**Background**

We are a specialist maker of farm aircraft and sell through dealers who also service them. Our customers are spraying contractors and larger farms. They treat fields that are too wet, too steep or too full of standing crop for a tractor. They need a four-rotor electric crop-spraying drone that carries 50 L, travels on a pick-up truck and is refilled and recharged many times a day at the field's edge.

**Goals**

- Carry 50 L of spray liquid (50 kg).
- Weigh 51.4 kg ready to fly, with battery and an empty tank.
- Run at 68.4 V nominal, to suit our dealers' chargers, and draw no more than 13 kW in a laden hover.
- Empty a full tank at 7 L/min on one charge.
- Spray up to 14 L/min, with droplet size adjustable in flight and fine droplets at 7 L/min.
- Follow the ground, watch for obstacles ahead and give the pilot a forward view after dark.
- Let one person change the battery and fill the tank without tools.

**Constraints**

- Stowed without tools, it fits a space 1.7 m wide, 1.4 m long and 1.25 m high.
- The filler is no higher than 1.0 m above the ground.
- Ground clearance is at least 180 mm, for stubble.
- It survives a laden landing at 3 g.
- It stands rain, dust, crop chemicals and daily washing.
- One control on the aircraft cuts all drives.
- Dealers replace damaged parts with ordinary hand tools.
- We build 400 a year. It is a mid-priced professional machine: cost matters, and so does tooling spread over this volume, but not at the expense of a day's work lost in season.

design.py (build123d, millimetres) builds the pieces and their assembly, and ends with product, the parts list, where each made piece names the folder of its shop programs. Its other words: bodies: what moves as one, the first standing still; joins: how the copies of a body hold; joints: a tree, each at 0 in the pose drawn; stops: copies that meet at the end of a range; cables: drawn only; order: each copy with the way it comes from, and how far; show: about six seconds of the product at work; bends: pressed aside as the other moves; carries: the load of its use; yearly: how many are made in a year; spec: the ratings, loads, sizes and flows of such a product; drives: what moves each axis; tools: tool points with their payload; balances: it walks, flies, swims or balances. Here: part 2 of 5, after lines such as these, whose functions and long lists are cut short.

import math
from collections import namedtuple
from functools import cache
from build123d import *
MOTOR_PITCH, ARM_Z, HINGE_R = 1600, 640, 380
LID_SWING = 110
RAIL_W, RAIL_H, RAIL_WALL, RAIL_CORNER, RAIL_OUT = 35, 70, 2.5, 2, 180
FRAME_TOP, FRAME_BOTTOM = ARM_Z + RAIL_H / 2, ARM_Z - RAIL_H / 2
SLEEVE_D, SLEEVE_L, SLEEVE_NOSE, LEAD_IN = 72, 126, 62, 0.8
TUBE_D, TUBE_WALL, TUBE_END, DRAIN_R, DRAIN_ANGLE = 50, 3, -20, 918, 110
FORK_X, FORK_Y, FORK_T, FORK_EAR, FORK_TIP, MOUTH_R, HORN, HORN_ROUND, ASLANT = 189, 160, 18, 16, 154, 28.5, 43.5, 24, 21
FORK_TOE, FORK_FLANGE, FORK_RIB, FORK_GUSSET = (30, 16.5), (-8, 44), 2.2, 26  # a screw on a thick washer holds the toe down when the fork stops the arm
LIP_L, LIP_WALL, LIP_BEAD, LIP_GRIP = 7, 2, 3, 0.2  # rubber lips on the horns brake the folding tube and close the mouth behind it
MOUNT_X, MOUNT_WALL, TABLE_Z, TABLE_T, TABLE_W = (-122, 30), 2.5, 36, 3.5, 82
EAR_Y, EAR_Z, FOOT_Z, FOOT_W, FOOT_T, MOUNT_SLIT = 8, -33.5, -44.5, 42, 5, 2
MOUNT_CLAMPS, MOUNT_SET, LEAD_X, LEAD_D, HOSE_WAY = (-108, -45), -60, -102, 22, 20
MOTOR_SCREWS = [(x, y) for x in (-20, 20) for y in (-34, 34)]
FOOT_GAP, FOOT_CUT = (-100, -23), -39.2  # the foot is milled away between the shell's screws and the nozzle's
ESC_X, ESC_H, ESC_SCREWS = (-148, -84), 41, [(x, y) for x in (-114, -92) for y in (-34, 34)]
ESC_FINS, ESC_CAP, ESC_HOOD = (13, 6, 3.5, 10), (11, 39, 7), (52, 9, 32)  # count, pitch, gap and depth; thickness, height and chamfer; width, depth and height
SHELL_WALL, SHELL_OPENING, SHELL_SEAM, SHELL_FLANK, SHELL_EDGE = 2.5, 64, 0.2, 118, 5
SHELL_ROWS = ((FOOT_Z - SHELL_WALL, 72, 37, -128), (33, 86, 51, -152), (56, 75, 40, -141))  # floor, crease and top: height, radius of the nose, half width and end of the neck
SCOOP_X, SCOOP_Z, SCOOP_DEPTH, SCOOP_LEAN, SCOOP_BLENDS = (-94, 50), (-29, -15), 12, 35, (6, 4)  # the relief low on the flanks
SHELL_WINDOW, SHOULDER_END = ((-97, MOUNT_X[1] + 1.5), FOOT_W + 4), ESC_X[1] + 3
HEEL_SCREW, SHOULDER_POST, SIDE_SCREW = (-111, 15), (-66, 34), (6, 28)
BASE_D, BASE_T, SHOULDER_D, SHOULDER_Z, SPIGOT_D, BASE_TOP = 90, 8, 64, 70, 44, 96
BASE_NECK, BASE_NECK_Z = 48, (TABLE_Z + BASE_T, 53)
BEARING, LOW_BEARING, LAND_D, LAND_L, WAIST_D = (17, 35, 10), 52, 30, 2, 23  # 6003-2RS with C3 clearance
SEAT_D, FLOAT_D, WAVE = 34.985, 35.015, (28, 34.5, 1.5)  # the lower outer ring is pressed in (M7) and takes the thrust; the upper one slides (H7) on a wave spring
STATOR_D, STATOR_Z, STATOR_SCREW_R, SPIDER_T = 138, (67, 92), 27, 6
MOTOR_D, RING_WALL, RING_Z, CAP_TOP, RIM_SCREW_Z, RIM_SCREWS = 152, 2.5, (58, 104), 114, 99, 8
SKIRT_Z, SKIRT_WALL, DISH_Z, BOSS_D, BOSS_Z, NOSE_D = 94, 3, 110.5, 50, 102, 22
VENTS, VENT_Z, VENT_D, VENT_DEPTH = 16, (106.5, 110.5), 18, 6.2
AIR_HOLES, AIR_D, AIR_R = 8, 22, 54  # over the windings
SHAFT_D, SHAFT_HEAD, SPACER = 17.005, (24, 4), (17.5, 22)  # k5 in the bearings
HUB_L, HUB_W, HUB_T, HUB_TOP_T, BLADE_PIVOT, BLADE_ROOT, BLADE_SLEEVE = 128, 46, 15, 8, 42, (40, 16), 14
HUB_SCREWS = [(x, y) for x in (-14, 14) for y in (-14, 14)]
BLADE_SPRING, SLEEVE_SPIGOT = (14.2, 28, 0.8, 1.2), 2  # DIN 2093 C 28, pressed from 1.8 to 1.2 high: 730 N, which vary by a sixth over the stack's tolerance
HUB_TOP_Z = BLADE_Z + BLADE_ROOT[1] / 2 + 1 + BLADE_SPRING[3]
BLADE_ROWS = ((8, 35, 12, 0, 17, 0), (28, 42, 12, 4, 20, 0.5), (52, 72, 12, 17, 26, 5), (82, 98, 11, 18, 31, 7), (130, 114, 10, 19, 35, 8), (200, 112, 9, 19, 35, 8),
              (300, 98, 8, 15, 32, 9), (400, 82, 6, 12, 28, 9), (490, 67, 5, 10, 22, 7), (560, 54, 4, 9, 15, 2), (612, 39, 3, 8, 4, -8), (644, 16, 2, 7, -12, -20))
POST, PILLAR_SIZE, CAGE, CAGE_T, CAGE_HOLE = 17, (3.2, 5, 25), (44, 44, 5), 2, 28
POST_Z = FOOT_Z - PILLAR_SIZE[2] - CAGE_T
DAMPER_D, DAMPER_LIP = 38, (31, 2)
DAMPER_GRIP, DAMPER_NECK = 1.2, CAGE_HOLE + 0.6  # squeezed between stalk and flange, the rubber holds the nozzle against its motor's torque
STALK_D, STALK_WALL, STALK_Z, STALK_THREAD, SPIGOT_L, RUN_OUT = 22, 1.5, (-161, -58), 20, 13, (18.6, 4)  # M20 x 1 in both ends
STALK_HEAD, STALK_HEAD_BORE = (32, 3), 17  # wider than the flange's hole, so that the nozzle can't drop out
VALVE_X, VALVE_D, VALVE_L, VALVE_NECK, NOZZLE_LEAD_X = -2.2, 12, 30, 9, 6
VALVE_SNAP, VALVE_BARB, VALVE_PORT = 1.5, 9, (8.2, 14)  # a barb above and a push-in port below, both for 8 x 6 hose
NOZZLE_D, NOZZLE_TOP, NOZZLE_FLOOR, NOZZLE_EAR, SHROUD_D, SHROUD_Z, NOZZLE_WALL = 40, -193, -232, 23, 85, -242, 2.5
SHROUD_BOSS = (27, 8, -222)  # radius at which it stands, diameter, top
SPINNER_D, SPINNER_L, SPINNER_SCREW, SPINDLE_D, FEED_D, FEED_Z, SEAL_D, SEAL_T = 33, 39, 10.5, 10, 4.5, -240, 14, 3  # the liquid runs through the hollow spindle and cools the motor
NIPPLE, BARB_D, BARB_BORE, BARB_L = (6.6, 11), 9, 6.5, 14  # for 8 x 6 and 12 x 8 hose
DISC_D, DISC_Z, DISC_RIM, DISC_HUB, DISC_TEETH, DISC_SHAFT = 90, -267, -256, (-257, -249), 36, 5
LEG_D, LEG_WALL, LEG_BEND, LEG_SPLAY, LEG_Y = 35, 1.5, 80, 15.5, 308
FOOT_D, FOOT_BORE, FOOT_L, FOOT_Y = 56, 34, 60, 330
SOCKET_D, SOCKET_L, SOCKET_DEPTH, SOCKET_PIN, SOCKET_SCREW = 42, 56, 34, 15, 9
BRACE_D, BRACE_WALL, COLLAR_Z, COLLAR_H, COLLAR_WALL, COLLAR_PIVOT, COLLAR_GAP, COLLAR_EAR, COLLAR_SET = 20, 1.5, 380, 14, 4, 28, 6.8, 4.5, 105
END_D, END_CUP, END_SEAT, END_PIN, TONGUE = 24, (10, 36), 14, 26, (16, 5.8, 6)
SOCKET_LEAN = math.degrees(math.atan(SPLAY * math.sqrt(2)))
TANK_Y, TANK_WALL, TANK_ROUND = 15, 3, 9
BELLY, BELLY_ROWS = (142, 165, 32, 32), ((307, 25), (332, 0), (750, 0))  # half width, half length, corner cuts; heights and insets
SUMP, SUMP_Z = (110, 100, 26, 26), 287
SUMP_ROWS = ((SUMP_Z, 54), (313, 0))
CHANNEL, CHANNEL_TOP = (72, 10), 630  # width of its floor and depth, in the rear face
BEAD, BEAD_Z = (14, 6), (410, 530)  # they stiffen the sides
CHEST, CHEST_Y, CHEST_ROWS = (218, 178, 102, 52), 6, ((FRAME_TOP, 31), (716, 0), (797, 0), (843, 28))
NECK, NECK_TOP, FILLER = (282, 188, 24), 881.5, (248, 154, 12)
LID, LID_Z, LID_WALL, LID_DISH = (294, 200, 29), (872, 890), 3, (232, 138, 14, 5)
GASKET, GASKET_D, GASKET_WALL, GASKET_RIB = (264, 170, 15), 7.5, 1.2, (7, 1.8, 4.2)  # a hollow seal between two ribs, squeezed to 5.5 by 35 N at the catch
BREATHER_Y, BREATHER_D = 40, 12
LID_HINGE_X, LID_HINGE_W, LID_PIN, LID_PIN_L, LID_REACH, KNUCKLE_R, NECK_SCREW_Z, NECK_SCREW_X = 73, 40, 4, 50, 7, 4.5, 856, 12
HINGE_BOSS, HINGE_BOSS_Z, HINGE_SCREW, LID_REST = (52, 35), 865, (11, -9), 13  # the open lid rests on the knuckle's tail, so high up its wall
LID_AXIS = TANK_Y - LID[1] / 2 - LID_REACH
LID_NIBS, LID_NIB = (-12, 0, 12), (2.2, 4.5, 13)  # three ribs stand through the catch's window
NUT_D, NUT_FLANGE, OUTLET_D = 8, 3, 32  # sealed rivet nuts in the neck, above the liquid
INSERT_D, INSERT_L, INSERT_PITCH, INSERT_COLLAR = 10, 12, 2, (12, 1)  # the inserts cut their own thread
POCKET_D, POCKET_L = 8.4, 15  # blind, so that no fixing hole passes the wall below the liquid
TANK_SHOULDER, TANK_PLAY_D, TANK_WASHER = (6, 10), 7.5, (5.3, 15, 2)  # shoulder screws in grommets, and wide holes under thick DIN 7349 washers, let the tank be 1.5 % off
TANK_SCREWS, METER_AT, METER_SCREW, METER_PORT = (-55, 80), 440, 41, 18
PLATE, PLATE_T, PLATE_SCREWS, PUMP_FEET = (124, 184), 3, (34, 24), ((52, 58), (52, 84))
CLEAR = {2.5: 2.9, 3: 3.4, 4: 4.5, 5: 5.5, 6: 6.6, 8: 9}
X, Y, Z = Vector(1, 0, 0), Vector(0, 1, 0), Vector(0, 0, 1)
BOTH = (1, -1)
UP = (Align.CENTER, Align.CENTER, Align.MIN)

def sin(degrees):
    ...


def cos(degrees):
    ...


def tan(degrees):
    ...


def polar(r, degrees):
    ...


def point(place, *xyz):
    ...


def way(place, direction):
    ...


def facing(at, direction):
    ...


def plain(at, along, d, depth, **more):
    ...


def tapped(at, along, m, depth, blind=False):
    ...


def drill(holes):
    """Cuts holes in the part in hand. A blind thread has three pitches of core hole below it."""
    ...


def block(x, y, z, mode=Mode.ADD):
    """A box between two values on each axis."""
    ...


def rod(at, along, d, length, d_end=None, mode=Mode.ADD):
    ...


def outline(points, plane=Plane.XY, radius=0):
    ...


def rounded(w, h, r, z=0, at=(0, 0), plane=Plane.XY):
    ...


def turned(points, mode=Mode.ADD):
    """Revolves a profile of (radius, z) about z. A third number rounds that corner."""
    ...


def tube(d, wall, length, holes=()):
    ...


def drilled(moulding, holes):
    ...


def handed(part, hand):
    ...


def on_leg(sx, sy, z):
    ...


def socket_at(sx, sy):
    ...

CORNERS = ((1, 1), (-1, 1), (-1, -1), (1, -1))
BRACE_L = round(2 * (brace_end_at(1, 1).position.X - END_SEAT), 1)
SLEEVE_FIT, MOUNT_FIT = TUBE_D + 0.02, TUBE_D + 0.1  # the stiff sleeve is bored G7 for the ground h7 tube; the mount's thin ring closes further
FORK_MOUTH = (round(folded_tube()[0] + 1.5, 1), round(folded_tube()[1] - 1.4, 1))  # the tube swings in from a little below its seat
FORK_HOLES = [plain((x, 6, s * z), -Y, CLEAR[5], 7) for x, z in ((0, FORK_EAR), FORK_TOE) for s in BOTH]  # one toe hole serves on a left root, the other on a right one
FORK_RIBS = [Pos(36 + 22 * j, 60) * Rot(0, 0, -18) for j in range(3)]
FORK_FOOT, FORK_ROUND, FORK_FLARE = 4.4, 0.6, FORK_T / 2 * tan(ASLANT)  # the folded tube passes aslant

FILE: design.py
def fork_flange():
    """One half of the foot; two of the ribs run on to it as gussets."""
    (heel, toe), edge = FORK_FLANGE, FORK_EAR + 8
    rows = [(z, FORK_RIB / 2 + (FORK_T / 2 - z) * tan(1), high) for z, high in ((0, FORK_GUSSET), (edge, FORK_FOOT + 1))]
    with BuildPart() as flange:
        extrude(outline([(heel, 0), (toe, 0), (toe, FORK_FOOT), (heel, FORK_FOOT)]), edge, taper=0.6)
        for rib in FORK_RIBS[:2]:
            foot = Plane(rib * Pos(0, (FORK_FOOT / 2 - rib.position.Y) / way(rib, Y).Y))
            loft([outline([(-half, 0), (half, 0), (half, high), (-half, high)], foot.offset(z)) for z, half, high in rows], ruled=True)
            fillet(flange.edges(Select.NEW).filter_by(lambda root: root.length > FORK_T / 2), 2 * FORK_ROUND)
    return flange.part


def fork_moulding():
    x, y = FORK_MOUTH
    with BuildSketch() as shape:
        add(outline([(-9, 0), (54, 0), (122, y - HORN), (FORK_TIP, y - HORN), (FORK_TIP, y + HORN), (118, y + HORN), (-9, 5)]))
        fillet(shape.vertices().group_by(Axis.Y)[-1].sort_by(Axis.X)[0], HORN_ROUND)
    flare = FORK_FLARE
    with BuildSketch(Plane.XY.offset(1.5)) as pockets:
        add(shape.sketch)
        offset(amount=-3, kind=Kind.INTERSECTION)
        with Locations((0, 0)):
            Rectangle(200, 2 * FORK_FOOT, mode=Mode.SUBTRACT)
        with Locations((x, y)):
            RegularPolygon(MOUTH_R + flare + 1.2, 20, major_radius=False, rotation=9, mode=Mode.SUBTRACT)
            Rectangle(MOUTH_R, 2 * (MOUTH_R + flare + 1.2), align=(Align.MIN, Align.CENTER), mode=Mode.SUBTRACT)
        with Locations(*FORK_RIBS, *(Pos(60, 34 + 40 * j) * Rot(0, 0, 105) for j in range(2))):
            Rectangle(FORK_RIB, 400, mode=Mode.SUBTRACT)
    with BuildPart() as fork:
        add(Solid.extrude_taper(shape.sketch.face(), (0, 0, FORK_T / 2), 0.6))
        rod((x, y, 0), Z, 2 * MOUTH_R, FORK_T / 2, 2 * (MOUTH_R + flare), Mode.SUBTRACT)
        extrude(outline([(-MOUTH_R, 0), (MOUTH_R, 0), (MOUTH_R + flare, FORK_T / 2), (-MOUTH_R - flare, FORK_T / 2)], Plane(origin=(x, y, 0), x_dir=Y, z_dir=X)), 30, mode=Mode.SUBTRACT)
        for face in pockets.sketch.faces():
            pocket = Solid.extrude_taper(face.moved(Pos(0, 0, FORK_T / 2 - 1.5)), (0, 0, 1.5 - FORK_T / 2), 1)
            add(pocket.fillet(FORK_ROUND, pocket.edges().group_by(Axis.Z)[0]), mode=Mode.SUBTRACT)
        add(fork_flange())
        mirror(about=Plane.XY)
    return fork.part


def make_fork():
    return drilled(fork_moulding(), FORK_HOLES)


def horn_section(x, grow, bead=None):
    """Across a horn, from the middle of the mouth."""
    inner, side = MOUTH_R - (bead or grow), FORK_T / 2 + grow
    half = [(inner + side * tan(ASLANT), side), (HORN + grow, side)]
    return outline([(inner, 0), *half, *((y, -z) for y, z in half[::-1])], Plane.YZ.offset(x))


def make_fork_lip():
    with BuildPart() as lip:
        loft([horn_section(x, LIP_WALL, bead) for x, bead in ((-LIP_L, LIP_WALL - 0.5), (-2, LIP_BEAD), (LIP_WALL, LIP_WALL))], ruled=True)
        extrude(horn_section(0, -LIP_GRIP), LIP_L, dir=-X, mode=Mode.SUBTRACT)
    return lip.part


# ================================================================ pod
MOUNT_R = TUBE_D / 2 + MOUNT_WALL
POSTS = [(a * POST, b * POST) for a, b in CORNERS]
MOUNT_HOLES = [plain((x, y, TABLE_Z), -Z, CLEAR[m], TABLE_T + 1) for m, spots in ((5, MOTOR_SCREWS), (4, ESC_SCREWS)) for x, y in spots]
MOUNT_HOLES += [plain((LEAD_X, 0, TABLE_Z), -Z, LEAD_D, 17), tapped((MOUNT_SET, 0, TABLE_Z), -Z, 6, 12), plain((0, 0, FOOT_Z), Z, HOSE_WAY, 24)]
HEEL_HOLES = [tapped((HEEL_SCREW[0], s * HEEL_SCREW[1], FOOT_Z), Z, 4, FOOT_T) for s in BOTH]
SHOULDER_HOLES = [plain((SHOULDER_POST[0], s * SHOULDER_POST[1], TABLE_Z), -Z, 4, TABLE_T + 1) for s in BOTH]
MOUNT_HOLES += [tapped((x, y, FOOT_Z), Z, 3, FOOT_T + 1) for x, y in POSTS] + HEEL_HOLES + SHOULDER_HOLES
MOUNT_HOLES += [h for x in MOUNT_CLAMPS for h in (plain((x, EAR_Y, EAR_Z), -Y, CLEAR[5], EAR_Y - 1.5), tapped((x, -EAR_Y, EAR_Z), Y, 5, EAR_Y - 1.5))]


def mount_section():
    """A ring for the 50 mm tube, a table above it and two ears with feet below; the slit is sawn afterwards."""
    with BuildSketch(Plane.YZ.offset(MOUNT_X[0])) as section:
        under = TABLE_Z - TABLE_T
        with Locations((0, under / 2)):
            Rectangle(2 * MOUNT_R, under)
        with GridLocations(27.5, 0, 2, 1), Locations((0, (under + 12) / 2)):
            RectangleRounded(17.5, under - 12, 1, mode=Mode.SUBTRACT)
        with Locations((0, TABLE_Z - TABLE_T / 2)):
            RectangleRounded(TABLE_W, TABLE_T, 1)
        with Locations((0, FOOT_Z + FOOT_T / 2)):
            RectangleRounded(FOOT_W, FOOT_T, 1)
        with Locations((0, EAR_Z)):
            Rectangle(2 * EAR_Y, 16)
            RectangleRounded(4, 8, 1, mode=Mode.SUBTRACT)
        Circle(MOUNT_R)
        Circle(MOUNT_FIT / 2, mode=Mode.SUBTRACT)
    return section.sketch


def make_motor_mount():
    with BuildPart() as mount:
        extrude(mount_section(), MOUNT_X[1] - MOUNT_X[0])
        block(MOUNT_X, (-MOUNT_SLIT / 2, MOUNT_SLIT / 2), (FOOT_Z, 0), Mode.SUBTRACT)
        block(FOOT_GAP, (-FOOT_W, FOOT_W), (FOOT_Z, FOOT_CUT), Mode.SUBTRACT)
        drill(MOUNT_HOLES)
    return mount.part


SHELL_FLOOR, CREASE_Z, SHELL_TOP = (row[0] for row in SHELL_ROWS)
SHELL_LEAN = math.degrees(math.atan2(SHELL_ROWS[1][1] - SHELL_ROWS[0][1], CREASE_Z - SHELL_FLOOR))
# At each side screw: x out of the flank, y up, and the origin on the crease
FLANKS = [Plane(origin=Vector(SHELL_ROWS[1][1], s * SIDE_SCREW[0], CREASE_Z).rotate(Axis.Z, s * SHELL_FLANK), x_dir=polar(1, s * SHELL_FLANK), z_dir=polar(1, s * SHELL_FLANK - 90)) for s in BOTH]
SIDE_SPOTS = [flank.location * Rot(0, 0, -SHELL_LEAN) * Pos(0, SIDE_SCREW[1] - CREASE_Z, 0) for flank in FLANKS]
SIDE_HOLES = [plain(spot.position, way(spot, -X), 4, SHELL_WALL + 1) for spot in SIDE_SPOTS]
SIDE_PILOTS = [plain(point(spot, -SHELL_WALL, 0, 0), way(spot, -X), 2.7, 10) for spot in SIDE_SPOTS]


def shell_plan(rows, z, inset=0.0):
    """A round nose, two straight flanks and a neck, at a height on the line through two rows."""
    share = (z - rows[0][0]) / (rows[1][0] - rows[0][0])
    r, half, end = (a + (b - a) * share for a, b in zip(rows[0][1:], rows[1][1:]))
    r, half, end = r - inset, half - inset, end + inset
    neck = (r - half * sin(SHELL_FLANK)) / cos(SHELL_FLANK)
    with BuildSketch(Plane.XY.offset(z)) as plan:
        with BuildLine():
            ThreePointArc(polar(r, -SHELL_FLANK), (r, 0), polar(r, SHELL_FLANK))
            Polyline(polar(r, SHELL_FLANK), (neck, half), (end, half), (end, -half), (neck, -half), polar(r, -SHELL_FLANK))
        make_face()
        fillet(plan.vertices().group_by(Axis.X)[1], 12)
        fillet(plan.vertices().group_by(Axis.X)[0], 12 - min(inset, SHELL_WALL))
    return plan.sketch


@cache
def shell_body(inset=0.0):
    rows, (low, high), run = SHELL_ROWS[:2], SCOOP_Z, tan(SCOOP_LEAN)
    with BuildPart() as scoop:
        ends = [[(x + s * (inset / cos(SCOOP_LEAN) - (z - SHELL_FLOOR) * run), z) for z in (SHELL_FLOOR - 8, high + 9)] for x, s in zip(SCOOP_X, (-1, 1))]
        extrude(outline(ends[0] + ends[1][::-1], Plane.XZ), 120, both=True)
        loft([shell_plan(rows, z, SCOOP_DEPTH * (high - z) / (high - low) + 1.4 * inset) for z in (low + inset, high + 12)], ruled=True, mode=Mode.SUBTRACT)
        fillet(scoop.edges(Select.NEW).filter_by_position(Axis.Z, SHELL_FLOOR, high + 8), SCOOP_BLENDS[0] + inset)
    with BuildPart() as body:
        loft([shell_plan(rows, z, inset / cos(SHELL_LEAN)) for z in (SHELL_FLOOR + inset, CREASE_Z + abs(inset))], ruled=True)
        fillet(body.edges().group_by(Axis.Z)[0], SHELL_EDGE - inset)
        add(scoop.part, mode=Mode.SUBTRACT)
        fillet(body.edges(Select.NEW), SCOOP_BLENDS[1] - inset)
    return body.part


def tube_notch():
    r, top = TUBE_D / 2 + 1, CREASE_Z + 2
    x, z = polar(r, -4)
    with BuildPart() as notch:
        with BuildSketch(Plane.YZ.offset(MOUNT_X[0])):
            with BuildLine():
                ThreePointArc((-x, z), (0, -r), (x, z))
                Polyline((x, z), (x + (top - z) * tan(4), top), (-x - (top - z) * tan(4), top), (-x, z))
            make_face()
        extrude(amount=-50)
    return notch.part


def shell_moulding():
    (start, end), wide = SHELL_WINDOW
    with BuildPart() as shell:
        add(shell_body())
        add(shell_body(SHELL_WALL), mode=Mode.SUBTRACT)
        add(tube_notch(), mode=Mode.SUBTRACT)
        extrude(rounded(end - start, wide, 2, SHELL_FLOOR - 1, ((start + end) / 2, 0)), 24, taper=-2.5, mode=Mode.SUBTRACT)  # for the mount's foot, and air for the motor
        drill([plain(hole.at + Z, -Z, CLEAR[4], SHELL_WALL + 2) for hole in HEEL_HOLES])
    return shell.part


def make_pod_shell():
    return drilled(shell_moulding(), SIDE_HOLES)


def shoulder_body(inset=0.0):
    with BuildPart() as body:
        loft([shell_plan(SHELL_ROWS[1:], z, 1.1 * inset) for z in (CREASE_Z + SHELL_SEAM - inset, SHELL_TOP - inset)], ruled=True)
        fillet(body.edges().group_by(Axis.Z)[-1], 4 - inset)
    return body.part


def shoulder_moulding():
    """Two posts stand on the mount; two cored lugs and three ribs reach down into the shell."""
    under, inner, drop = SHELL_TOP - SHELL_WALL, -SHELL_WALL / cos(SHELL_LEAN) - 0.03, CREASE_Z - SIDE_SCREW[1] + 4
    with BuildPart() as shoulder:
        add(shoulder_body())
        add(shoulder_body(SHELL_WALL), mode=Mode.SUBTRACT)
        split(bisect_by=Plane.YZ.offset(SHOULDER_END))
        rod((0, 0, under - 1), Z, 2 * SHELL_OPENING, 5, mode=Mode.SUBTRACT)
        for hole in SHOULDER_HOLES:
            rod(hole.at, Z, 7, under + 1 - TABLE_Z, 7.4)
            rod(hole.at, Z, 2.8, under - TABLE_Z, 2.5, Mode.SUBTRACT)
        ribs = [Plane(origin=(*polar(SHELL_ROWS[1][1] - 0.2, a), CREASE_Z), x_dir=polar(1, a), z_dir=polar(1, a - 90)) for a in (-60, 0, 60)]
        for plane, wide, deep, low in [*((flank, 7.4, 9, drop) for flank in FLANKS), *((rib, 1.6, 4, 4) for rib in ribs)]:
            with BuildPart():
                rise = 2 * (deep + 0.6)
                extrude(outline([(inner - low * tan(SHELL_LEAN), -low), (inner, 0), (inner, 1), (inner - deep, rise), (inner - deep + 0.5, -low)], plane), wide, both=True)
                foot = Plane(origin=plane.origin - Z * low, x_dir=plane.x_dir, z_dir=Z)
                extrude(outline([(x, y * (wide / 2 - 0.15)) for x, y in ((0, 1), (-20, 1), (-20, -1), (0, -1))], foot), low + rise, taper=-0.7, mode=Mode.INTERSECT)
                if plane in FLANKS:
                    extrude(rounded(3.6, 2.8, 1, 0, (inner - deep / 2 - 0.6, 0), foot), low + 9, taper=0.6, mode=Mode.SUBTRACT)
    return shoulder.part


def make_pod_shoulder():
    return drilled(shoulder_moulding(), SIDE_PILOTS)


# ================================================================ motor, hub and blades
BASE_OUTSIDE = [(SPIGOT_D / 2 - 0.5, BASE_TOP), (SPIGOT_D / 2, BASE_TOP - 0.5), (SPIGOT_D / 2, SHOULDER_Z), (SHOULDER_D / 2, SHOULDER_Z), (SHOULDER_D / 2, TABLE_Z + BASE_T),
                (BASE_D / 2, TABLE_Z + BASE_T), (BASE_D / 2, TABLE_Z)]
FLOAT_Z, LOW_TOP = BASE_TOP - BEARING[2] - WAVE[2], LOW_BEARING + BEARING[2]
BASE_UPPER = [(FLOAT_D / 2 + 0.5, BASE_TOP), (FLOAT_D / 2, BASE_TOP - 0.5), (FLOAT_D / 2, FLOAT_Z), (WAIST_D / 2 + 1, FLOAT_Z), (WAIST_D / 2, FLOAT_Z - 1)]  # the waist centres the spacer
BASE_LOWER = [(20, TABLE_Z), (20, LOW_BEARING - 3), (SEAT_D / 2, LOW_BEARING - 0.5), (SEAT_D / 2, LOW_TOP), (LAND_D / 2, LOW_TOP), (LAND_D / 2, LOW_TOP + LAND_L), (WAIST_D / 2, LOW_TOP + LAND_L)]
STATOR_SCREWS = [polar(STATOR_SCREW_R, 90 * j) for j in range(4)]
BASE_HOLES = [tapped((x, y, TABLE_Z + BASE_T), -Z, 5, BASE_T) for x, y in MOTOR_SCREWS] + [tapped((x, y, SHOULDER_Z), -Z, 4, 12, blind=True) for x, y in STATOR_SCREWS]


def make_motor_base():
    with BuildPart() as base:
        turned(BASE_OUTSIDE + BASE_LOWER + BASE_UPPER[::-1])
        turned([(BASE_NECK / 2, BASE_NECK_Z[0]), (BASE_D, BASE_NECK_Z[0]), (BASE_D, BASE_NECK_Z[1]), (BASE_NECK / 2, BASE_NECK_Z[1])], Mode.SUBTRACT)
        drill(BASE_HOLES)
    return base.part


RING_BORE = MOTOR_D - 2 * RING_WALL
RIM_ANGLES = [360 * j / RIM_SCREWS for j in range(RIM_SCREWS)]
RING_HOLES = [plain((*polar(MOTOR_D / 2, a), RIM_SCREW_Z), polar(-1, a), CLEAR[3], RING_WALL + 1) for a in RIM_ANGLES]


def make_rotor_ring():
    with BuildPart() as ring:
        turned([(RING_BORE / 2, RING_Z[0]), (MOTOR_D / 2, RING_Z[0]), (MOTOR_D / 2, RING_Z[1]), (RING_BORE / 2, RING_Z[1])])
        drill(RING_HOLES)
    return ring.part


SKIRT_R = RING_BORE / 2 - 0.06
DISH_R = RING_BORE / 2 - SKIRT_WALL
CAP_BORE = BEARING[0] - 0.03
CAP_OUTSIDE = [(SKIRT_R - 0.5, SKIRT_Z), (SKIRT_R, SKIRT_Z + 0.5), (SKIRT_R, RING_Z[1]), (MOTOR_D / 2, RING_Z[1]), (MOTOR_D / 2, CAP_TOP - 1.5), (MOTOR_D / 2 - 1.5, CAP_TOP)]
CAP_RIM_HOLES = [tapped((*polar(SKIRT_R, a), RIM_SCREW_Z), polar(-1, a), 3, SKIRT_WALL + 1) for a in RIM_ANGLES]
CAP_HOLES = [tapped((x, y, BOSS_Z), Z, 5, CAP_TOP - BOSS_Z) for x, y in HUB_SCREWS]
AIR_SPOTS = [polar(AIR_R, 360 * (j + 0.5) / AIR_HOLES) for j in range(AIR_HOLES)]
VENT_R = MOTOR_D / 2 + VENT_D / 2 - VENT_DEPTH


def make_rotor_cap():
    with BuildPart() as cap:
        turned(CAP_OUTSIDE + [(CAP_BORE / 2 + 0.5, CAP_TOP), (CAP_BORE / 2, CAP_TOP - 0.5), (CAP_BORE / 2, BASE_TOP), (NOSE_D / 2, BASE_TOP), (NOSE_D / 2, BOSS_Z), (BOSS_D / 2, BOSS_Z), (BOSS_D / 2, DISH_Z), (DISH_R, DISH_Z), (DISH_R, SKIRT_Z)])
        with Locations((0, 0, VENT_Z[0])):
            with PolarLocations(VENT_R, VENTS, 180 / VENTS):
                Cylinder(VENT_D / 2, VENT_Z[1] - VENT_Z[0], align=UP, mode=Mode.SUBTRACT)
        drill(CAP_HOLES + CAP_RIM_HOLES + [plain((x, y, DISH_Z), Z, AIR_D, CAP_TOP - DISH_Z) for x, y in AIR_SPOTS])
    return cap.part


SHAFT_END = LOW_BEARING + 0.5
SHAFT_PROFILE = [(SHAFT_D / 2 - 0.8, SHAFT_END), (SHAFT_D / 2, SHAFT_END + 1.3), (SHAFT_D / 2, CAP_TOP), (SHAFT_HEAD[0] / 2, CAP_TOP), (SHAFT_HEAD[0] / 2, CAP_TOP + SHAFT_HEAD[1])]
SHAFT_HOLE = tapped((0, 0, SHAFT_END), Z, 8, 18, blind=True)


def make_motor_shaft():
    with BuildPart() as shaft:
        turned([(0, SHAFT_END), *SHAFT_PROFILE, (0, SHAFT_PROFILE[-1][1])])
        drill([SHAFT_HOLE])
    return shaft.part


SPACER_L = BASE_TOP - LOW_BEARING - 2 * BEARING[2]


def make_bearing_spacer():
    """The shaft screw clamps through it, so that the balls carry none of the screw's force."""
    return make_ring(*SPACER, SPACER_L)


def make_stator():
    with BuildPart() as stator:  # 36 wound teeth on a spider
        turned([(SPIGOT_D / 2 + 0.02, SHOULDER_Z), (46, SHOULDER_Z), (46, STATOR_Z[0]), (52, STATOR_Z[0]), (52, STATOR_Z[1]), (46, STATOR_Z[1]), (46, SHOULDER_Z + SPIDER_T), (SPIGOT_D / 2 + 0.02, SHOULDER_Z + SPIDER_T)])
        turned([(STATOR_D / 2 - 3, STATOR_Z[0]), (STATOR_D / 2, STATOR_Z[0]), (STATOR_D / 2, STATOR_Z[1]), (STATOR_D / 2 - 3, STATOR_Z[1])])
        with Locations((0, 0, sum(STATOR_Z) / 2)):
            with PolarLocations(59, 36):
                Box(15, 8, STATOR_Z[1] - STATOR_Z[0] + 9)
        drill([plain((x, y, SHOULDER_Z), Z, CLEAR[4], SPIDER_T) for x, y in STATOR_SCREWS])
    return stator.part


def make_magnets():
    with BuildPart() as magnets:  # 42 poles in a carrier
        turned([(STATOR_D / 2 + 0.8, STATOR_Z[0] - 1), (RING_BORE / 2 - 0.05, STATOR_Z[0] - 1), (RING_BORE / 2 - 0.05, STATOR_Z[1] + 1), (STATOR_D / 2 + 0.8, STATOR_Z[1] + 1)])
        with Locations((0, 0, sum(STATOR_Z) / 2)):
            with PolarLocations(STATOR_D / 2 + 1, 42):
                Box(4, 1.5, 30, mode=Mode.SUBTRACT)
    return magnets.part


def make_controller():
    with BuildPart() as esc:
        middle, length = sum(ESC_X) / 2, ESC_X[1] - ESC_X[0]
        (fins, pitch, gap, deep), (thick, high, corner) = ESC_FINS, ESC_CAP
        block(ESC_X, (-TABLE_W / 2 - 1, TABLE_W / 2 + 1), (TABLE_Z, TABLE_Z + ESC_H))
        chamfer(esc.edges().filter_by(Axis.Y).group_by(Axis.Z)[-1], corner + 2)
        with Locations((middle, 0, TABLE_Z + ESC_H)):
            with GridLocations(0, pitch, 1, fins):
                Box(length + 2, gap, 2 * deep, mode=Mode.SUBTRACT)  # cooling fins
        for s in BOTH:
            side = Plane(origin=(middle, s * (TABLE_W / 2 + 0.5), TABLE_Z + high / 2 - 1), x_dir=-s * X, z_dir=s * Y)
            with BuildPart() as cap:
                with BuildSketch(side) as end:
                    Rectangle(length + 2, high + 2)
                    chamfer(end.vertices().group_by(Axis.Y)[-1], corner)
                extrude(amount=thick)
                chamfer(cap.faces().sort_by(Axis(side.origin, side.z_dir))[-1].edges(), 2.5)
                extrude(rounded(length - 6, 20, 2, thick, (0, -3), side), 2.5, taper=30)
        with BuildPart() as hood:  # over its terminals
            block((ESC_X[0] - ESC_HOOD[1], ESC_X[0] + 3), (-ESC_HOOD[0] / 2, ESC_HOOD[0] / 2), (TABLE_Z + 2, TABLE_Z + 2 + ESC_HOOD[2]))
            chamfer(hood.edges().group_by(Axis.X)[0], 3)
        extrude(rounded(18, 22, 4, TABLE_Z, (LEAD_X, 0)), 8, mode=Mode.SUBTRACT)  # keyed sockets for the loom and the nozzle's lead
        drill(ESC_HOLES)
    return esc.part


ESC_HOLES = [tapped((x, y, TABLE_Z), Z, 4, 9) for x, y in ESC_SCREWS]
HUB_PILOT, HUB_SEAT = SHAFT_HEAD[0] + 0.05, HUB_T - 6
HUB_HOLES = [tapped((s * BLADE_PIVOT, 0, HUB_T), -Z, 8, HUB_T) for s in BOTH] + [plain((x, y, HUB_T), -Z, CLEAR[5], HUB_T) for x, y in HUB_SCREWS]
HUB_COUNTERBORES = [plain((x, y, HUB_T), -Z, 10, HUB_T - HUB_SEAT) for x, y in HUB_SCREWS]
HUB_SOCKETS = [plain((s * BLADE_PIVOT, 0, HUB_T), -Z, BLADE_SLEEVE + 0.05, SLEEVE_SPIGOT) for s in BOTH]  # the sleeves take the blades' pull in shear
HUB_TOP_HOLES = [plain((s * BLADE_PIVOT, 0, HUB_TOP_T), -Z, 8.4, HUB_TOP_T, sink=18) for s in BOTH]


def hub_outline():
    with BuildSketch() as sketch:
        SlotOverall(HUB_L, HUB_W)
    return sketch.sketch


def make_hub():
    with BuildPart() as hub:
        extrude(hub_outline(), HUB_T)
        Hole(HUB_PILOT / 2)
        rod((0, 0, 0), Z, HUB_PILOT + 2 * LEAD_IN, LEAD_IN, HUB_PILOT, Mode.SUBTRACT)
        drill(HUB_HOLES + HUB_COUNTERBORES + HUB_SOCKETS)
    return hub.part


def hub_top_outline():
    with BuildSketch() as sketch:
        add(hub_outline())
        SlotOverall(34, 20, mode=Mode.SUBTRACT)
    return sketch.sketch


def make_hub_top():
    with BuildPart() as top:
        extrude(hub_top_outline(), HUB_TOP_T)
        drill(HUB_TOP_HOLES)
    return top.part


BLADE_SLEEVE_L = HUB_TOP_Z - CAP_TOP - HUB_T + SLEEVE_SPIGOT


def make_blade_spring():
    bore, outside, thick, high = BLADE_SPRING
    with BuildPart() as spring:
        turned([(outside / 2, 0), (outside / 2, thick), (bore / 2 + 1, high), (bore / 2, high), (bore / 2, high - thick), (outside / 2 - 1, 0)])
    return spring.part


@cache
def blade():
    with BuildPart() as part:
        for x, chord, thick, pitch, ahead, above in BLADE_ROWS:
            camber = 0.035 * chord * min(1, pitch / 7)
            spots = [(1 - cos(30 * j)) / 2 for j in range(7)]
            face = lambda side: [(-s * chord, 4 * camber * s * (1 - s) + side * thick * 1.3 * math.sqrt(s) * (1 - s) ** (1 if pitch > 5 else 0.8)) for s in spots]
            with BuildSketch(Plane(origin=(x, ahead, above), x_dir=(0, cos(pitch), sin(pitch)), z_dir=X)):
                with BuildLine():
                    Spline(*face(1))
                    Spline(*face(-1))
                make_face()
        loft()
        Cylinder(BLADE_ROOT[0] / 2, BLADE_ROOT[1])
        Hole(BLADE_SLEEVE / 2 + 0.04)
    return part.part


def make_ccw_blade():
    return handed(blade(), 1)


def make_cw_blade():
    return handed(blade(), -1)


# ================================================================ nozzle
CAGE_HOLES = [plain((x, y, 0), Z, CLEAR[3], CAGE_T) for x, y in POSTS] + [plain((0, 0, 0), Z, CAGE_HOLE, CAGE_T)]


def make_nozzle_flange():
    with BuildPart() as flange:
        extrude(rounded(*CAGE), CAGE_T)
        drill(CAGE_HOLES)
    return flange.part

def make_nozzle_damper():
    """A rubber bush, buttoned into the flange: the stalk hangs in it, and swings aside at a knock."""
    bore, r, top, (lip, low) = (STALK_D - DAMPER_GRIP) / 2, DAMPER_D / 2, STALK_Z[1] - POST_Z, DAMPER_LIP
    with BuildPart() as damper:
        turned([(bore, -low), (CAGE_HOLE / 2 - 0.5, -low), (lip / 2, -0.6), (lip / 2, 0), (DAMPER_NECK / 2, 0), (DAMPER_NECK / 2, CAGE_T), (r, CAGE_T), (r, top - 1.5), (r - 1.5, top),
                (bore + 1, top), (bore, top - 1.5)])
    return damper.part


def spigot(shoulder, up):
    """The outline of a thread for the stalk, from its tip to its shoulder."""
    r, (neck, wide) = STALK_THREAD / 2, RUN_OUT
    return [(x, shoulder + up * z) for x, z in ((r - 0.7, SPIGOT_L), (r, SPIGOT_L - 0.7), (r, wide), (neck / 2, wide), (neck / 2, 0))]


STALK_HEAD_HOLES = [plain((x, y, STALK_HEAD[1]), -Z, d, STALK_HEAD[1]) for x, y, d in ((VALVE_X, 0, VALVE_NECK), (NOZZLE_LEAD_X, 0, 4), (0, 13, 2.5), (0, -13, 2.5))]  # the last two for a pin spanner


def make_stalk_head():
    with BuildPart() as head:
        turned([(0, 0), (STALK_HEAD_BORE / 2, 0), (STALK_HEAD_BORE / 2, -SPIGOT_L), *spigot(0, -1), (STALK_HEAD[0] / 2, 0), (STALK_HEAD[0] / 2, STALK_HEAD[1]), (0, STALK_HEAD[1])])
        drill(STALK_HEAD_HOLES)
    return head.part


VALVE_TOP, VALVE_SEAT = STALK_HEAD[1] + VALVE_SNAP + VALVE_BARB, VALVE_PORT[1] - VALVE_L


def make_drip_valve():
    r, web, port, barb = VALVE_NECK / 2, STALK_HEAD[1], VALVE_PORT[0] / 2, NIPPLE[0] / 2
    with BuildPart() as valve:  # it snaps into the stalk's head from below
        turned([(FEED_D / 2, VALVE_SEAT), (port, VALVE_SEAT), (port, -VALVE_L), (VALVE_D / 2, -VALVE_L), (VALVE_D / 2, 0), (r, 0), (r, web), (r + 0.35, web), (r - 0.4, web + VALVE_SNAP),
                (barb, web + VALVE_SNAP), (barb, VALVE_TOP - 3), (barb + 0.3, VALVE_TOP - 3), (barb - 0.4, VALVE_TOP), (FEED_D / 2, VALVE_TOP)])
    return valve.part


STALK_L = STALK_Z[1] - STALK_Z[0]
STALK_HOLES = [tapped((0, 0, z), along, STALK_THREAD, SPIGOT_L + 2) for z, along in ((0, Z), (STALK_L, -Z))]


def make_stalk():
    return tube(STALK_D, STALK_WALL, STALK_L, STALK_HOLES)


CAP_NECK, CAP_TIP = 21.4, STALK_Z[0] + SPIGOT_L  # the neck is the thread's shoulder
NOZZLE_CAP_ROOM = [(NOZZLE_D / 2 - 2.3, NOZZLE_TOP), (NOZZLE_D / 2 - 2.4, NOZZLE_TOP + 2.5), (7.6, -172), (7.1, CAP_TIP)]


def nozzle_cap(end):
    with BuildPart() as cap:
        for s in BOTH:
            extrude(rounded(14, 8, 3.9, NOZZLE_TOP, (s * (NOZZLE_EAR - 3), 0)), 2.5, taper=1)
        turned([(0, NOZZLE_TOP), (NOZZLE_D / 2, NOZZLE_TOP), (NOZZLE_D / 2 - 0.1, NOZZLE_TOP + 3), (CAP_NECK / 2 + 0.15, -172), (CAP_NECK / 2, STALK_Z[0]), *end[::-1], (0, CAP_TIP)])
        turned([(0, NOZZLE_TOP), *NOZZLE_CAP_ROOM, (0, CAP_TIP)], Mode.SUBTRACT)
        drill([plain((s * NOZZLE_EAR, 0, NOZZLE_TOP), Z, 3.2, 3) for s in BOTH])
    return cap.part


def nozzle_cap_moulding():
    return nozzle_cap([(STALK_THREAD / 2 + 0.25, CAP_TIP), (STALK_THREAD / 2 + 0.4, STALK_Z[0])])


def make_nozzle_cap():
    return nozzle_cap(spigot(STALK_Z[0], 1))


SPINNER_Z = NOZZLE_FLOOR + NOZZLE_WALL


def make_nozzle_housing():
    r, shroud = NOZZLE_D / 2, SHROUD_D / 2
    ribs = [p for j in range(6) for p in ((r - 0.6, NOZZLE_TOP - 9 - 4 * j), (r + 0.4, NOZZLE_TOP - 11 - 4 * j))]
    with BuildPart() as housing:
        turned([(r - 2.4, NOZZLE_TOP), (r, NOZZLE_TOP), *ribs, (r - 0.6, SPINNER_Z + 1, 1.5), (shroud - 3, SHROUD_Z + 7), (shroud, SHROUD_Z), (shroud - 2.5, SHROUD_Z), (shroud - 4.8, SHROUD_Z + 4.8),
                (r - 1, NOZZLE_FLOOR), (SEAL_D / 2, NOZZLE_FLOOR), (SEAL_D / 2, SPINNER_Z), (r - 2.9, SPINNER_Z, 1.2)])
        for s in BOTH:
            rod((s * NOZZLE_EAR, 0, NOZZLE_TOP), -Z, 7, 8)
            block((s * (r - 1.5), s * NOZZLE_EAR), (-1.5, 1.5), (NOZZLE_TOP - 8, NOZZLE_TOP))
            rod((s * NOZZLE_EAR, 0, NOZZLE_TOP), -Z, 2.3, 8, mode=Mode.SUBTRACT)
        x, d, top = SHROUD_BOSS
        rod((x, 0, NOZZLE_FLOOR - 1), Z, d, top - NOZZLE_FLOOR + 1, d - 0.4)
        rod((x, 0, SHROUD_Z), Z, d - 3.6, top - 2 - SHROUD_Z, d - 4.2, Mode.SUBTRACT)
        drill([plain((0, s * SPINNER_SCREW, NOZZLE_FLOOR), Z, CLEAR[2.5], NOZZLE_WALL) for s in BOTH])
    return housing.part


SPINNER_HOLES = [tapped((0, s * SPINNER_SCREW, SPINNER_Z), Z, 2.5, 5) for s in BOTH]


def make_nozzle_motor():
    with BuildPart() as motor:
        rod((0, 0, SPINNER_Z), Z, SPINNER_D, SPINNER_L)
        chamfer(motor.edges().filter_by(GeomType.CIRCLE), 1.5)
        rod((0, 0, SPINNER_Z + SPINNER_L), Z, *NIPPLE)
        drill([*SPINNER_HOLES, plain((0, 0, SPINNER_Z), Z, SPINDLE_D + 0.06, SPINNER_L - 3), plain((0, 0, SPINNER_Z), Z, FEED_D, SPINNER_L + NIPPLE[1])])
    return motor.part


def make_nozzle_spindle():
    """The nut clamps the disc against its shoulder; four slanting holes above that feed the disc's well."""
    top, tip = SPINNER_Z + SPINNER_L - 3.05, DISC_Z + 2
    with BuildPart() as spindle:
        turned([(0, tip), (DISC_SHAFT / 2 - 0.5, tip), (DISC_SHAFT / 2, tip + 0.5), (DISC_SHAFT / 2, DISC_HUB[1]), (SPINDLE_D / 2, DISC_HUB[1]), (SPINDLE_D / 2, top),
                (FEED_D / 2, top), (FEED_D / 2, FEED_Z - 2), (0, FEED_Z - 2)])
        block((DISC_SHAFT / 2 - 0.5, 3), (-3, 3), (DISC_Z, DISC_HUB[1]), Mode.SUBTRACT)
        drill([plain((*polar(1.5, a), FEED_Z), (*polar(1, a), -1), 2.5, 8) for a in (45, 135, 225, 315)])
    return spindle.part


def make_disc():
    rim, low = DISC_D / 2, DISC_HUB[0]
    with BuildPart() as disc:
        turned([(0, low), (6.8, low, 1), (7.2, DISC_Z), (28, DISC_Z), (37, DISC_RIM - 2), (38, DISC_RIM), (rim, DISC_RIM), (rim - 0.1, DISC_RIM + 2.5), (36.5, DISC_RIM + 2.5), (35, DISC_RIM - 0.5),
                (27, DISC_Z + 2.5, 2), (9.6, DISC_Z + 2.5, 1.2), (9.2, low + 2.5, 2), (5.3, low + 2.5, 1.2), (5.1, DISC_HUB[1]), (0, DISC_HUB[1])])
        with BuildSketch(Plane.XY.offset(DISC_RIM + 2.5)):
            with PolarLocations(rim - 3.2, DISC_TEETH):
                Rectangle(6, 3.4)
        extrude(amount=SHROUD_Z - 1 - DISC_RIM - 2.5, taper=4)
        with BuildSketch(Plane.XY.offset(DISC_Z + 2.5)):
            with PolarLocations(20.5, 12):
                Rectangle(14, 1.6)  # vanes
        extrude(amount=5, taper=2)
        with BuildSketch(Plane.XY.offset(low)):
            Circle(DISC_SHAFT / 2 + 0.06)
            with Locations((DISC_SHAFT / 2 + 0.56, 0)):
                Rectangle(2, 4, mode=Mode.SUBTRACT)
        extrude(amount=DISC_HUB[1] - low, mode=Mode.SUBTRACT)
    return disc.part


# ================================================================ landing gear
SKID_AT = Pos(on_leg(1, 0, FOOT_D / 2))
SKID_LINE = [p - SKID_AT.position for p in (point(socket_at(1, -1), 0, 0, SOCKET_DEPTH), on_leg(1, -1, FOOT_D / 2), on_leg(1, 1, FOOT_D / 2), point(socket_at(1, 1), 0, 0, SOCKET_DEPTH))]
SKID_HOLES = [plain(point(socket_at(1, s), 0, LEG_D / 2, SOCKET_PIN) - SKID_AT.position, way(socket_at(1, s), -Y), 6, LEG_D) for s in BOTH]


def make_skid():
    with BuildPart() as skid:
        with BuildLine() as path:
            FilletPolyline(*SKID_LINE, radius=LEG_BEND)
        with BuildSketch(Plane(origin=SKID_LINE[0], z_dir=SKID_LINE[1] - SKID_LINE[0])):
            Circle(LEG_D / 2)
            Circle(LEG_D / 2 - LEG_WALL, mode=Mode.SUBTRACT)
        sweep(path=path.line)
        drill(SKID_HOLES)
    return skid.part


def make_foot_sleeve():
    with BuildPart() as foot:
        add(tube(FOOT_D, (FOOT_D - FOOT_BORE) / 2, FOOT_L))
        chamfer(foot.edges().filter_by(GeomType.CIRCLE).group_by(SortBy.RADIUS)[-1], 3)
    return foot.part


SOCKET_TOP = Pos(0, 0, SOCKET_L) * Rot(0, -SOCKET_LEAN, 0)
SOCKET_BORE = LEG_D + 0.2
SOCKET_INSIDE = [(SOCKET_BORE / 2 + 0.8, 0), (SOCKET_BORE / 2, 0.8), (SOCKET_BORE / 2, SOCKET_DEPTH)]
SOCKET_OUTSIDE = [(SOCKET_D / 2 - 1, 0), (SOCKET_D / 2, 1)]
SOCKET_THREADS = [tapped(point(SOCKET_TOP, *polar(SOCKET_SCREW * math.sqrt(2), 90 * j), 0), way(SOCKET_TOP, -Z), 5, 11, blind=True) for j in range(4)]
SOCKET_PIN_HOLE = plain((0, SOCKET_D / 2, SOCKET_PIN), -Y, 6, SOCKET_D)


def make_leg_socket():
    with BuildPart() as socket:
        turned([(0, SOCKET_DEPTH), *SOCKET_INSIDE[::-1], *SOCKET_OUTSIDE, (SOCKET_D / 2, SOCKET_L + 10), (0, SOCKET_L + 10)])
        split(bisect_by=Plane(SOCKET_TOP), keep=Keep.BOTTOM)
        drill([*SOCKET_THREADS, SOCKET_PIN_HOLE])
    return socket.part


COLLAR_HALF = COLLAR_GAP / 2 + COLLAR_EAR
COLLAR_BORE = LEG_D + 0.06
COLLAR_HOLE = plain((COLLAR_PIVOT, COLLAR_HALF, 0), -Y, 5.2, 2 * COLLAR_HALF)
COLLAR_THREADS = [tapped(polar(LEG_D / 2 + COLLAR_WALL, s * COLLAR_SET), polar(-1, s * COLLAR_SET), 4, COLLAR_WALL + 0.3) for s in BOTH]


def collar_outline():
    with BuildSketch() as sketch:
        Circle(LEG_D / 2 + COLLAR_WALL)
        Rectangle(COLLAR_PIVOT + 7, 2 * COLLAR_HALF, align=(Align.MIN, Align.CENTER))
        fillet(sketch.vertices().filter_by_position(Axis.X, 10, COLLAR_PIVOT).filter_by(lambda v: abs(v.Y) > 1), 3.5)
    return sketch.sketch


def make_collar():
    with BuildPart() as collar:
        extrude(collar_outline(), COLLAR_H / 2, both=True)
        Hole(COLLAR_BORE / 2)
        block((0, 50), (-COLLAR_GAP / 2, COLLAR_GAP / 2), (-COLLAR_H, COLLAR_H), Mode.SUBTRACT)
        drill([COLLAR_HOLE, *COLLAR_THREADS])
    return collar.part


END_OUTSIDE = [(TONGUE[0] / 2 - 2, -TONGUE[2]), (TONGUE[0] / 2, 2 - TONGUE[2]), (TONGUE[0] / 2, END_CUP[0]), (END_D / 2 - 2, END_CUP[0]), (END_D / 2, END_CUP[0] + 2), (END_D / 2, END_CUP[1])]
END_BORE = BRACE_D + 0.1
END_HOLES = [plain((TONGUE[1] / 2, 0, 0), -X, 5.2, TONGUE[1]), plain((END_D / 2, 0, END_PIN), -X, 4, END_D)]


def make_brace_end():
    with BuildPart() as end:
        turned([(0, -TONGUE[2]), *END_OUTSIDE, (END_BORE / 2 + 0.5, END_CUP[1]), (END_BORE / 2, END_CUP[1] - 0.5), (END_BORE / 2, END_SEAT), (0, END_SEAT)])
        for s in BOTH:
            block((s * TONGUE[1] / 2, s * END_D), (-END_D, END_D), (-TONGUE[2], END_CUP[0]), Mode.SUBTRACT)
        drill(END_HOLES)
    return end.part


BRACE_HOLES = [plain((BRACE_D / 2, 0, z), -X, 4, BRACE_D) for z in (END_PIN - END_SEAT, BRACE_L - END_PIN + END_SEAT)]


def make_brace():
    return tube(BRACE_D, BRACE_WALL, BRACE_L, BRACE_HOLES)


# ================================================================ tank and lid (x and y from the tank's middle)
def faceted(planes, inset, radius):
    """The solid behind a set of planes (point, outward normal), its edges rounded."""
    with BuildPart() as solid:
        Box(3000, 3000, 3000)
        for at, normal in planes:
            split(bisect_by=Plane(origin=at, z_dir=normal).offset(-inset), keep=Keep.BOTTOM)
        if radius:
            fillet(solid.edges(), radius)
    return solid.part


def stacked(plan, rows, y=0):
    """The planes of an eight-sided body that is set in by so much at each height."""
    w, l, cut_x, cut_y = plan
    sides = [((s * w, 0), (s, 0)) for s in BOTH] + [((0, s * l), (0, s)) for s in BOTH] + [((a * w, b * (l - cut_y)), (a * cut_y, b * cut_x)) for a, b in CORNERS]
    planes = [((0, 0, rows[0][0]), -Z), ((0, 0, rows[-1][0]), Z)]
    for (z0, in0), (z1, in1) in zip(rows, rows[1:]):
        for at, out in sides:
            out = Vector(out).normalized()
            planes.append((Vector(at[0], at[1] + y, z0) - out * in0, out + Z * ((in1 - in0) / (z1 - z0))))
    return planes


@cache
def tank_body():
    with BuildPart() as body:
        add(faceted(stacked(BELLY, BELLY_ROWS), 0, TANK_ROUND))
        for floor, length, depth, plane in [(CHANNEL[0], 2 * (CHANNEL_TOP - SUMP_Z), CHANNEL[1], Plane(origin=(0, -BELLY[1], SUMP_Z), x_dir=X, z_dir=-Y)),
                                            *((BEAD[0], 3 * BELLY[1], BEAD[1], Plane(origin=(s * BELLY[0], 0, z), x_dir=Z, z_dir=s * X)) for s in BOTH for z in BEAD_Z)]:
            with BuildPart(mode=Mode.PRIVATE) as trough:
                extrude(rounded(floor, length, floor / 3, -depth, plane=plane), depth + 2, taper=-45)
                fillet(trough.faces().sort_by(Axis(plane.origin, plane.z_dir))[0].edges(), 4)
            add(trough.part, mode=Mode.SUBTRACT)
            fillet(body.edges(Select.NEW), 6)
        add(faceted(stacked(SUMP, (*SUMP_ROWS, (350, 0))), 0, TANK_ROUND))
        add(faceted(stacked(CHEST, CHEST_ROWS, CHEST_Y - TANK_Y), 0, TANK_ROUND))
        fillet([body.edges().sort_by_distance((s * BELLY[0], 0, FRAME_TOP))[0] for s in BOTH], 2 * RAIL_CORNER)
        with BuildPart() as neck:
            extrude(rounded(*NECK, 820), NECK_TOP - 820)
            fillet(neck.edges().group_by(Axis.Z)[-1], 5.5)
            with BuildPart() as bosses:
                for s in BOTH:
                    extrude(rounded(HINGE_BOSS[0], 2 * HINGE_BOSS[1], TANK_ROUND, 820, (s * LID_HINGE_X, -NECK[1] / 2)), HINGE_BOSS_Z - 820)
                fillet(bosses.edges().group_by(Axis.Z)[-1], 6)
            rear = neck.faces().sort_by_distance((0, -NECK[1] / 2, HINGE_BOSS_Z))[0]
            fillet([edge for edge in rear.edges() if 821 < edge.center().Z < HINGE_BOSS_Z + 1 and abs(edge.center().X) < NECK[0] / 2 - NECK[2] - 1], 5)
        shoulder = body.faces().filter_by(Plane.XY).sort_by_distance((NECK[0] / 2 + 10, 0, CHEST_ROWS[-1][0]))[0]
        fillet(shoulder.inner_wires()[0].edges(), 4.5)
    return body.part


@cache
def tank_room():
    with BuildPart() as room:
        add(tank_body())
        offset(amount=-TANK_WALL, kind=Kind.ARC)
    return room.part


# The mouths of the pockets
INSERT_SEATS = [facing((s * BELLY[0], y - TANK_Y, ARM_Z), s * X) for s in BOTH for y in TANK_SCREWS]
INSERT_SEATS += [facing((a * PLATE_SCREWS[0], b * PLATE_SCREWS[1], SUMP_Z), -Z) for a, b in CORNERS]
INSERT_SEATS += [facing((s * METER_SCREW, BELLY[1], METER_AT), Y) for s in BOTH]
NUT_SEATS = [facing((s * NECK_SCREW_X, NECK[1] / 2, NECK_SCREW_Z), Y) for s in BOTH]
BOSS_HOLES = [plain((a * LID_HINGE_X + b * HINGE_SCREW[0], LID_AXIS - TANK_Y + HINGE_SCREW[1], HINGE_BOSS_Z), -Z, 6, TANK_WALL + 1, sink=7) for a, b in CORNERS]
TANK_HOLES = [plain(seat.position, way(seat, -Z), NUT_D, TANK_WALL + 1) for seat in NUT_SEATS]
TANK_HOLES += [*BOSS_HOLES, plain((0, 0, SUMP_Z), Z, OUTLET_D, TANK_WALL + 1)]


def pockets(wall=0):
    """The inserts' pockets, or the plastic that melts over their pins and blends into the tank's wall."""
    with BuildPart() as plug:
        rod((0, 0, 0), -Z, POCKET_D + 2 * wall, POCKET_L + wall)
        fillet(plug.edges().group_by(Axis.Z)[0], 3 + wall)
        if wall:
            rod((0, 0, 1 - wall), -Z, POCKET_D + 2 * wall + 4, 3, POCKET_D + 2 * wall - 1)
    return [seat * plug.part for seat in INSERT_SEATS]


def make_tank():
    with BuildPart() as tank:
        add(tank_body())
        add(tank_room().cut(*pockets(TANK_WALL)), mode=Mode.SUBTRACT)
        add(pockets(), mode=Mode.SUBTRACT)
        extrude(rounded(*FILLER, NECK_TOP), -2 * TANK_WALL, mode=Mode.SUBTRACT)
        drill(TANK_HOLES)
    return tank.part


INSERT_THREAD = tapped((0, 0, 0), -Z, 5, INSERT_L)


def make_tank_insert():
    with BuildPart() as insert:
        rod((0, 0, 0), -Z, INSERT_D, INSERT_L)
        chamfer(insert.edges().group_by(Axis.Z)[0], 1)
        rod((0, 0, 0), -Z, *INSERT_COLLAR)
        drill([INSERT_THREAD])
    return insert.part


def make_tank_screw():
    d, high = TANK_SHOULDER
    with BuildPart() as screw:
        turned([(0, -8), (2.5, -8), (2.5, 0), (d / 2, 0), (d / 2, high), (5, high), (5, high + 4.5), (0, high + 4.5)])
        with BuildSketch(Plane.XY.offset(high + 4.5)):
            RegularPolygon(1.5, 6, major_radius=False)
        extrude(amount=-2.5, mode=Mode.SUBTRACT)
    return screw.part


LID_H = LID_Z[1] - LID_Z[0]
LID_PIN_Y = LID_AXIS - TANK_Y
LID_LUGS = [s * LID_HINGE_X + j * (LID_HINGE_W / 2 + 2.3) for s in BOTH for j in BOTH]
LID_HOLES = [plain((x + 2, LID_PIN_Y, 0), -X, LID_PIN + 0.2, 4) for x in LID_LUGS]


def lid_body(inset=0.0):
    with BuildPart() as body:
        extrude(rounded(LID[0] - 2 * inset, LID[1] - 2 * inset, LID[2] - inset), LID_H - inset, taper=1)
        fillet(body.edges().group_by(Axis.Z)[-1], 4 - inset)
        extrude(rounded(LID_DISH[0] + 2 * inset, LID_DISH[1] + 2 * inset, LID_DISH[2] + inset, LID_H - inset), -LID_DISH[3], taper=30, mode=Mode.SUBTRACT)
    return body.part


def gasket_line(out=0.0, z=0.0):
    return rounded(GASKET[0] + 2 * out, GASKET[1] + 2 * out, GASKET[2] + out, z)


def lid_moulding():
    with BuildPart() as lid:
        add(lid_body())
        for x in LID_NIBS:
            extrude(rounded(LID_NIB[0], 2 * LID_NIB[1], 0.8, 0, (x, LID[1] / 2)), LID_NIB[2], taper=1)
        for x in LID_LUGS:
            with BuildSketch(Plane.YZ.offset(x)):
                with Locations((LID_PIN_Y, 0)):
                    Circle(KNUCKLE_R)
                    Polygon((0, 0), (LID_REACH + 1, 0), (LID_REACH + 1, 12), polar(KNUCKLE_R, 130), align=None)
            extrude(amount=2, both=True)
        add(lid_body(LID_WALL), mode=Mode.SUBTRACT)
        groove, thick, high = GASKET_RIB
        for inside in (groove / 2, -groove / 2 - thick):
            rib, room = (Solid.extrude_taper(gasket_line(out, LID_H - LID_WALL).face(), (0, 0, -high), lean) for out, lean in ((inside + thick, 2), (inside, -2)))
            add(rib.cut(room))
        drill([plain((0, BREATHER_Y, LID_H), -Z, BREATHER_D, LID_H)])
    return lid.part


def make_lid():
    return drilled(lid_moulding(), LID_HOLES)


def make_breather():
    r = BREATHER_D / 2
    with BuildPart() as breather:  # lets air in as the pumps draw
        turned([(2.5, 2), (r + 2, 2), (r + 2, 0), (r, 0), (r, -LID_WALL), (r + 1.2, -LID_WALL), (1.5, -15), (0, -15), (0, -13), (2.5, -7)])
    return breather.part


def make_lid_gasket():
    path = gasket_line().face().outer_wire()
    with BuildPart() as gasket:
        with BuildSketch(Plane(origin=path @ 0, z_dir=path % 0)):
            Circle(GASKET_D / 2)
            Circle(GASKET_D / 2 - GASKET_WALL, mode=Mode.SUBTRACT)
        sweep(path=path)
        drill([plain((0, GASKET[1] / 2, 0), Y, 1.5, GASKET_D)])  # lets the air out
    return gasket.part


HINGE_FOOT, HINGE_ROUND = HINGE_BOSS_Z - LID_Z[0], 2
HINGE_TAIL = Vector(LID_REACH + LID_REST * tan(1) - HINGE_ROUND, LID_REST).rotate(Axis.Z, LID_SWING)
HINGE_TOP = HINGE_TAIL.Y + HINGE_ROUND
LID_HINGE_HOLES = [plain((s * HINGE_SCREW[0], HINGE_SCREW[1], HINGE_TOP), -Z, CLEAR[4], HINGE_TOP - HINGE_FOOT, sink=9.2) for s in BOTH]
LID_HINGE_HOLES += [plain((LID_HINGE_W / 2, 0, 0), -X, LID_PIN - 0.02, LID_HINGE_W, ream=True)]


def lid_hinge_section():
    """About the pin: the knuckle, and a tail that lies on the tank's boss."""
    back = HINGE_TAIL.X - HINGE_ROUND
    with BuildSketch(Plane.YZ) as section:
        Polygon((back, HINGE_FOOT), (KNUCKLE_R, HINGE_FOOT), (KNUCKLE_R, 0), (0, HINGE_TOP), (back, HINGE_TOP), align=None)
        fillet(section.vertices().group_by(Axis.X)[0].sort_by(Axis.Y)[-1], HINGE_ROUND)
        Circle(KNUCKLE_R)
    return section.sketch


def make_lid_hinge():
    with BuildPart() as hinge:
        extrude(lid_hinge_section(), LID_HINGE_W / 2, both=True)
        drill(LID_HINGE_HOLES)
    return hinge.part
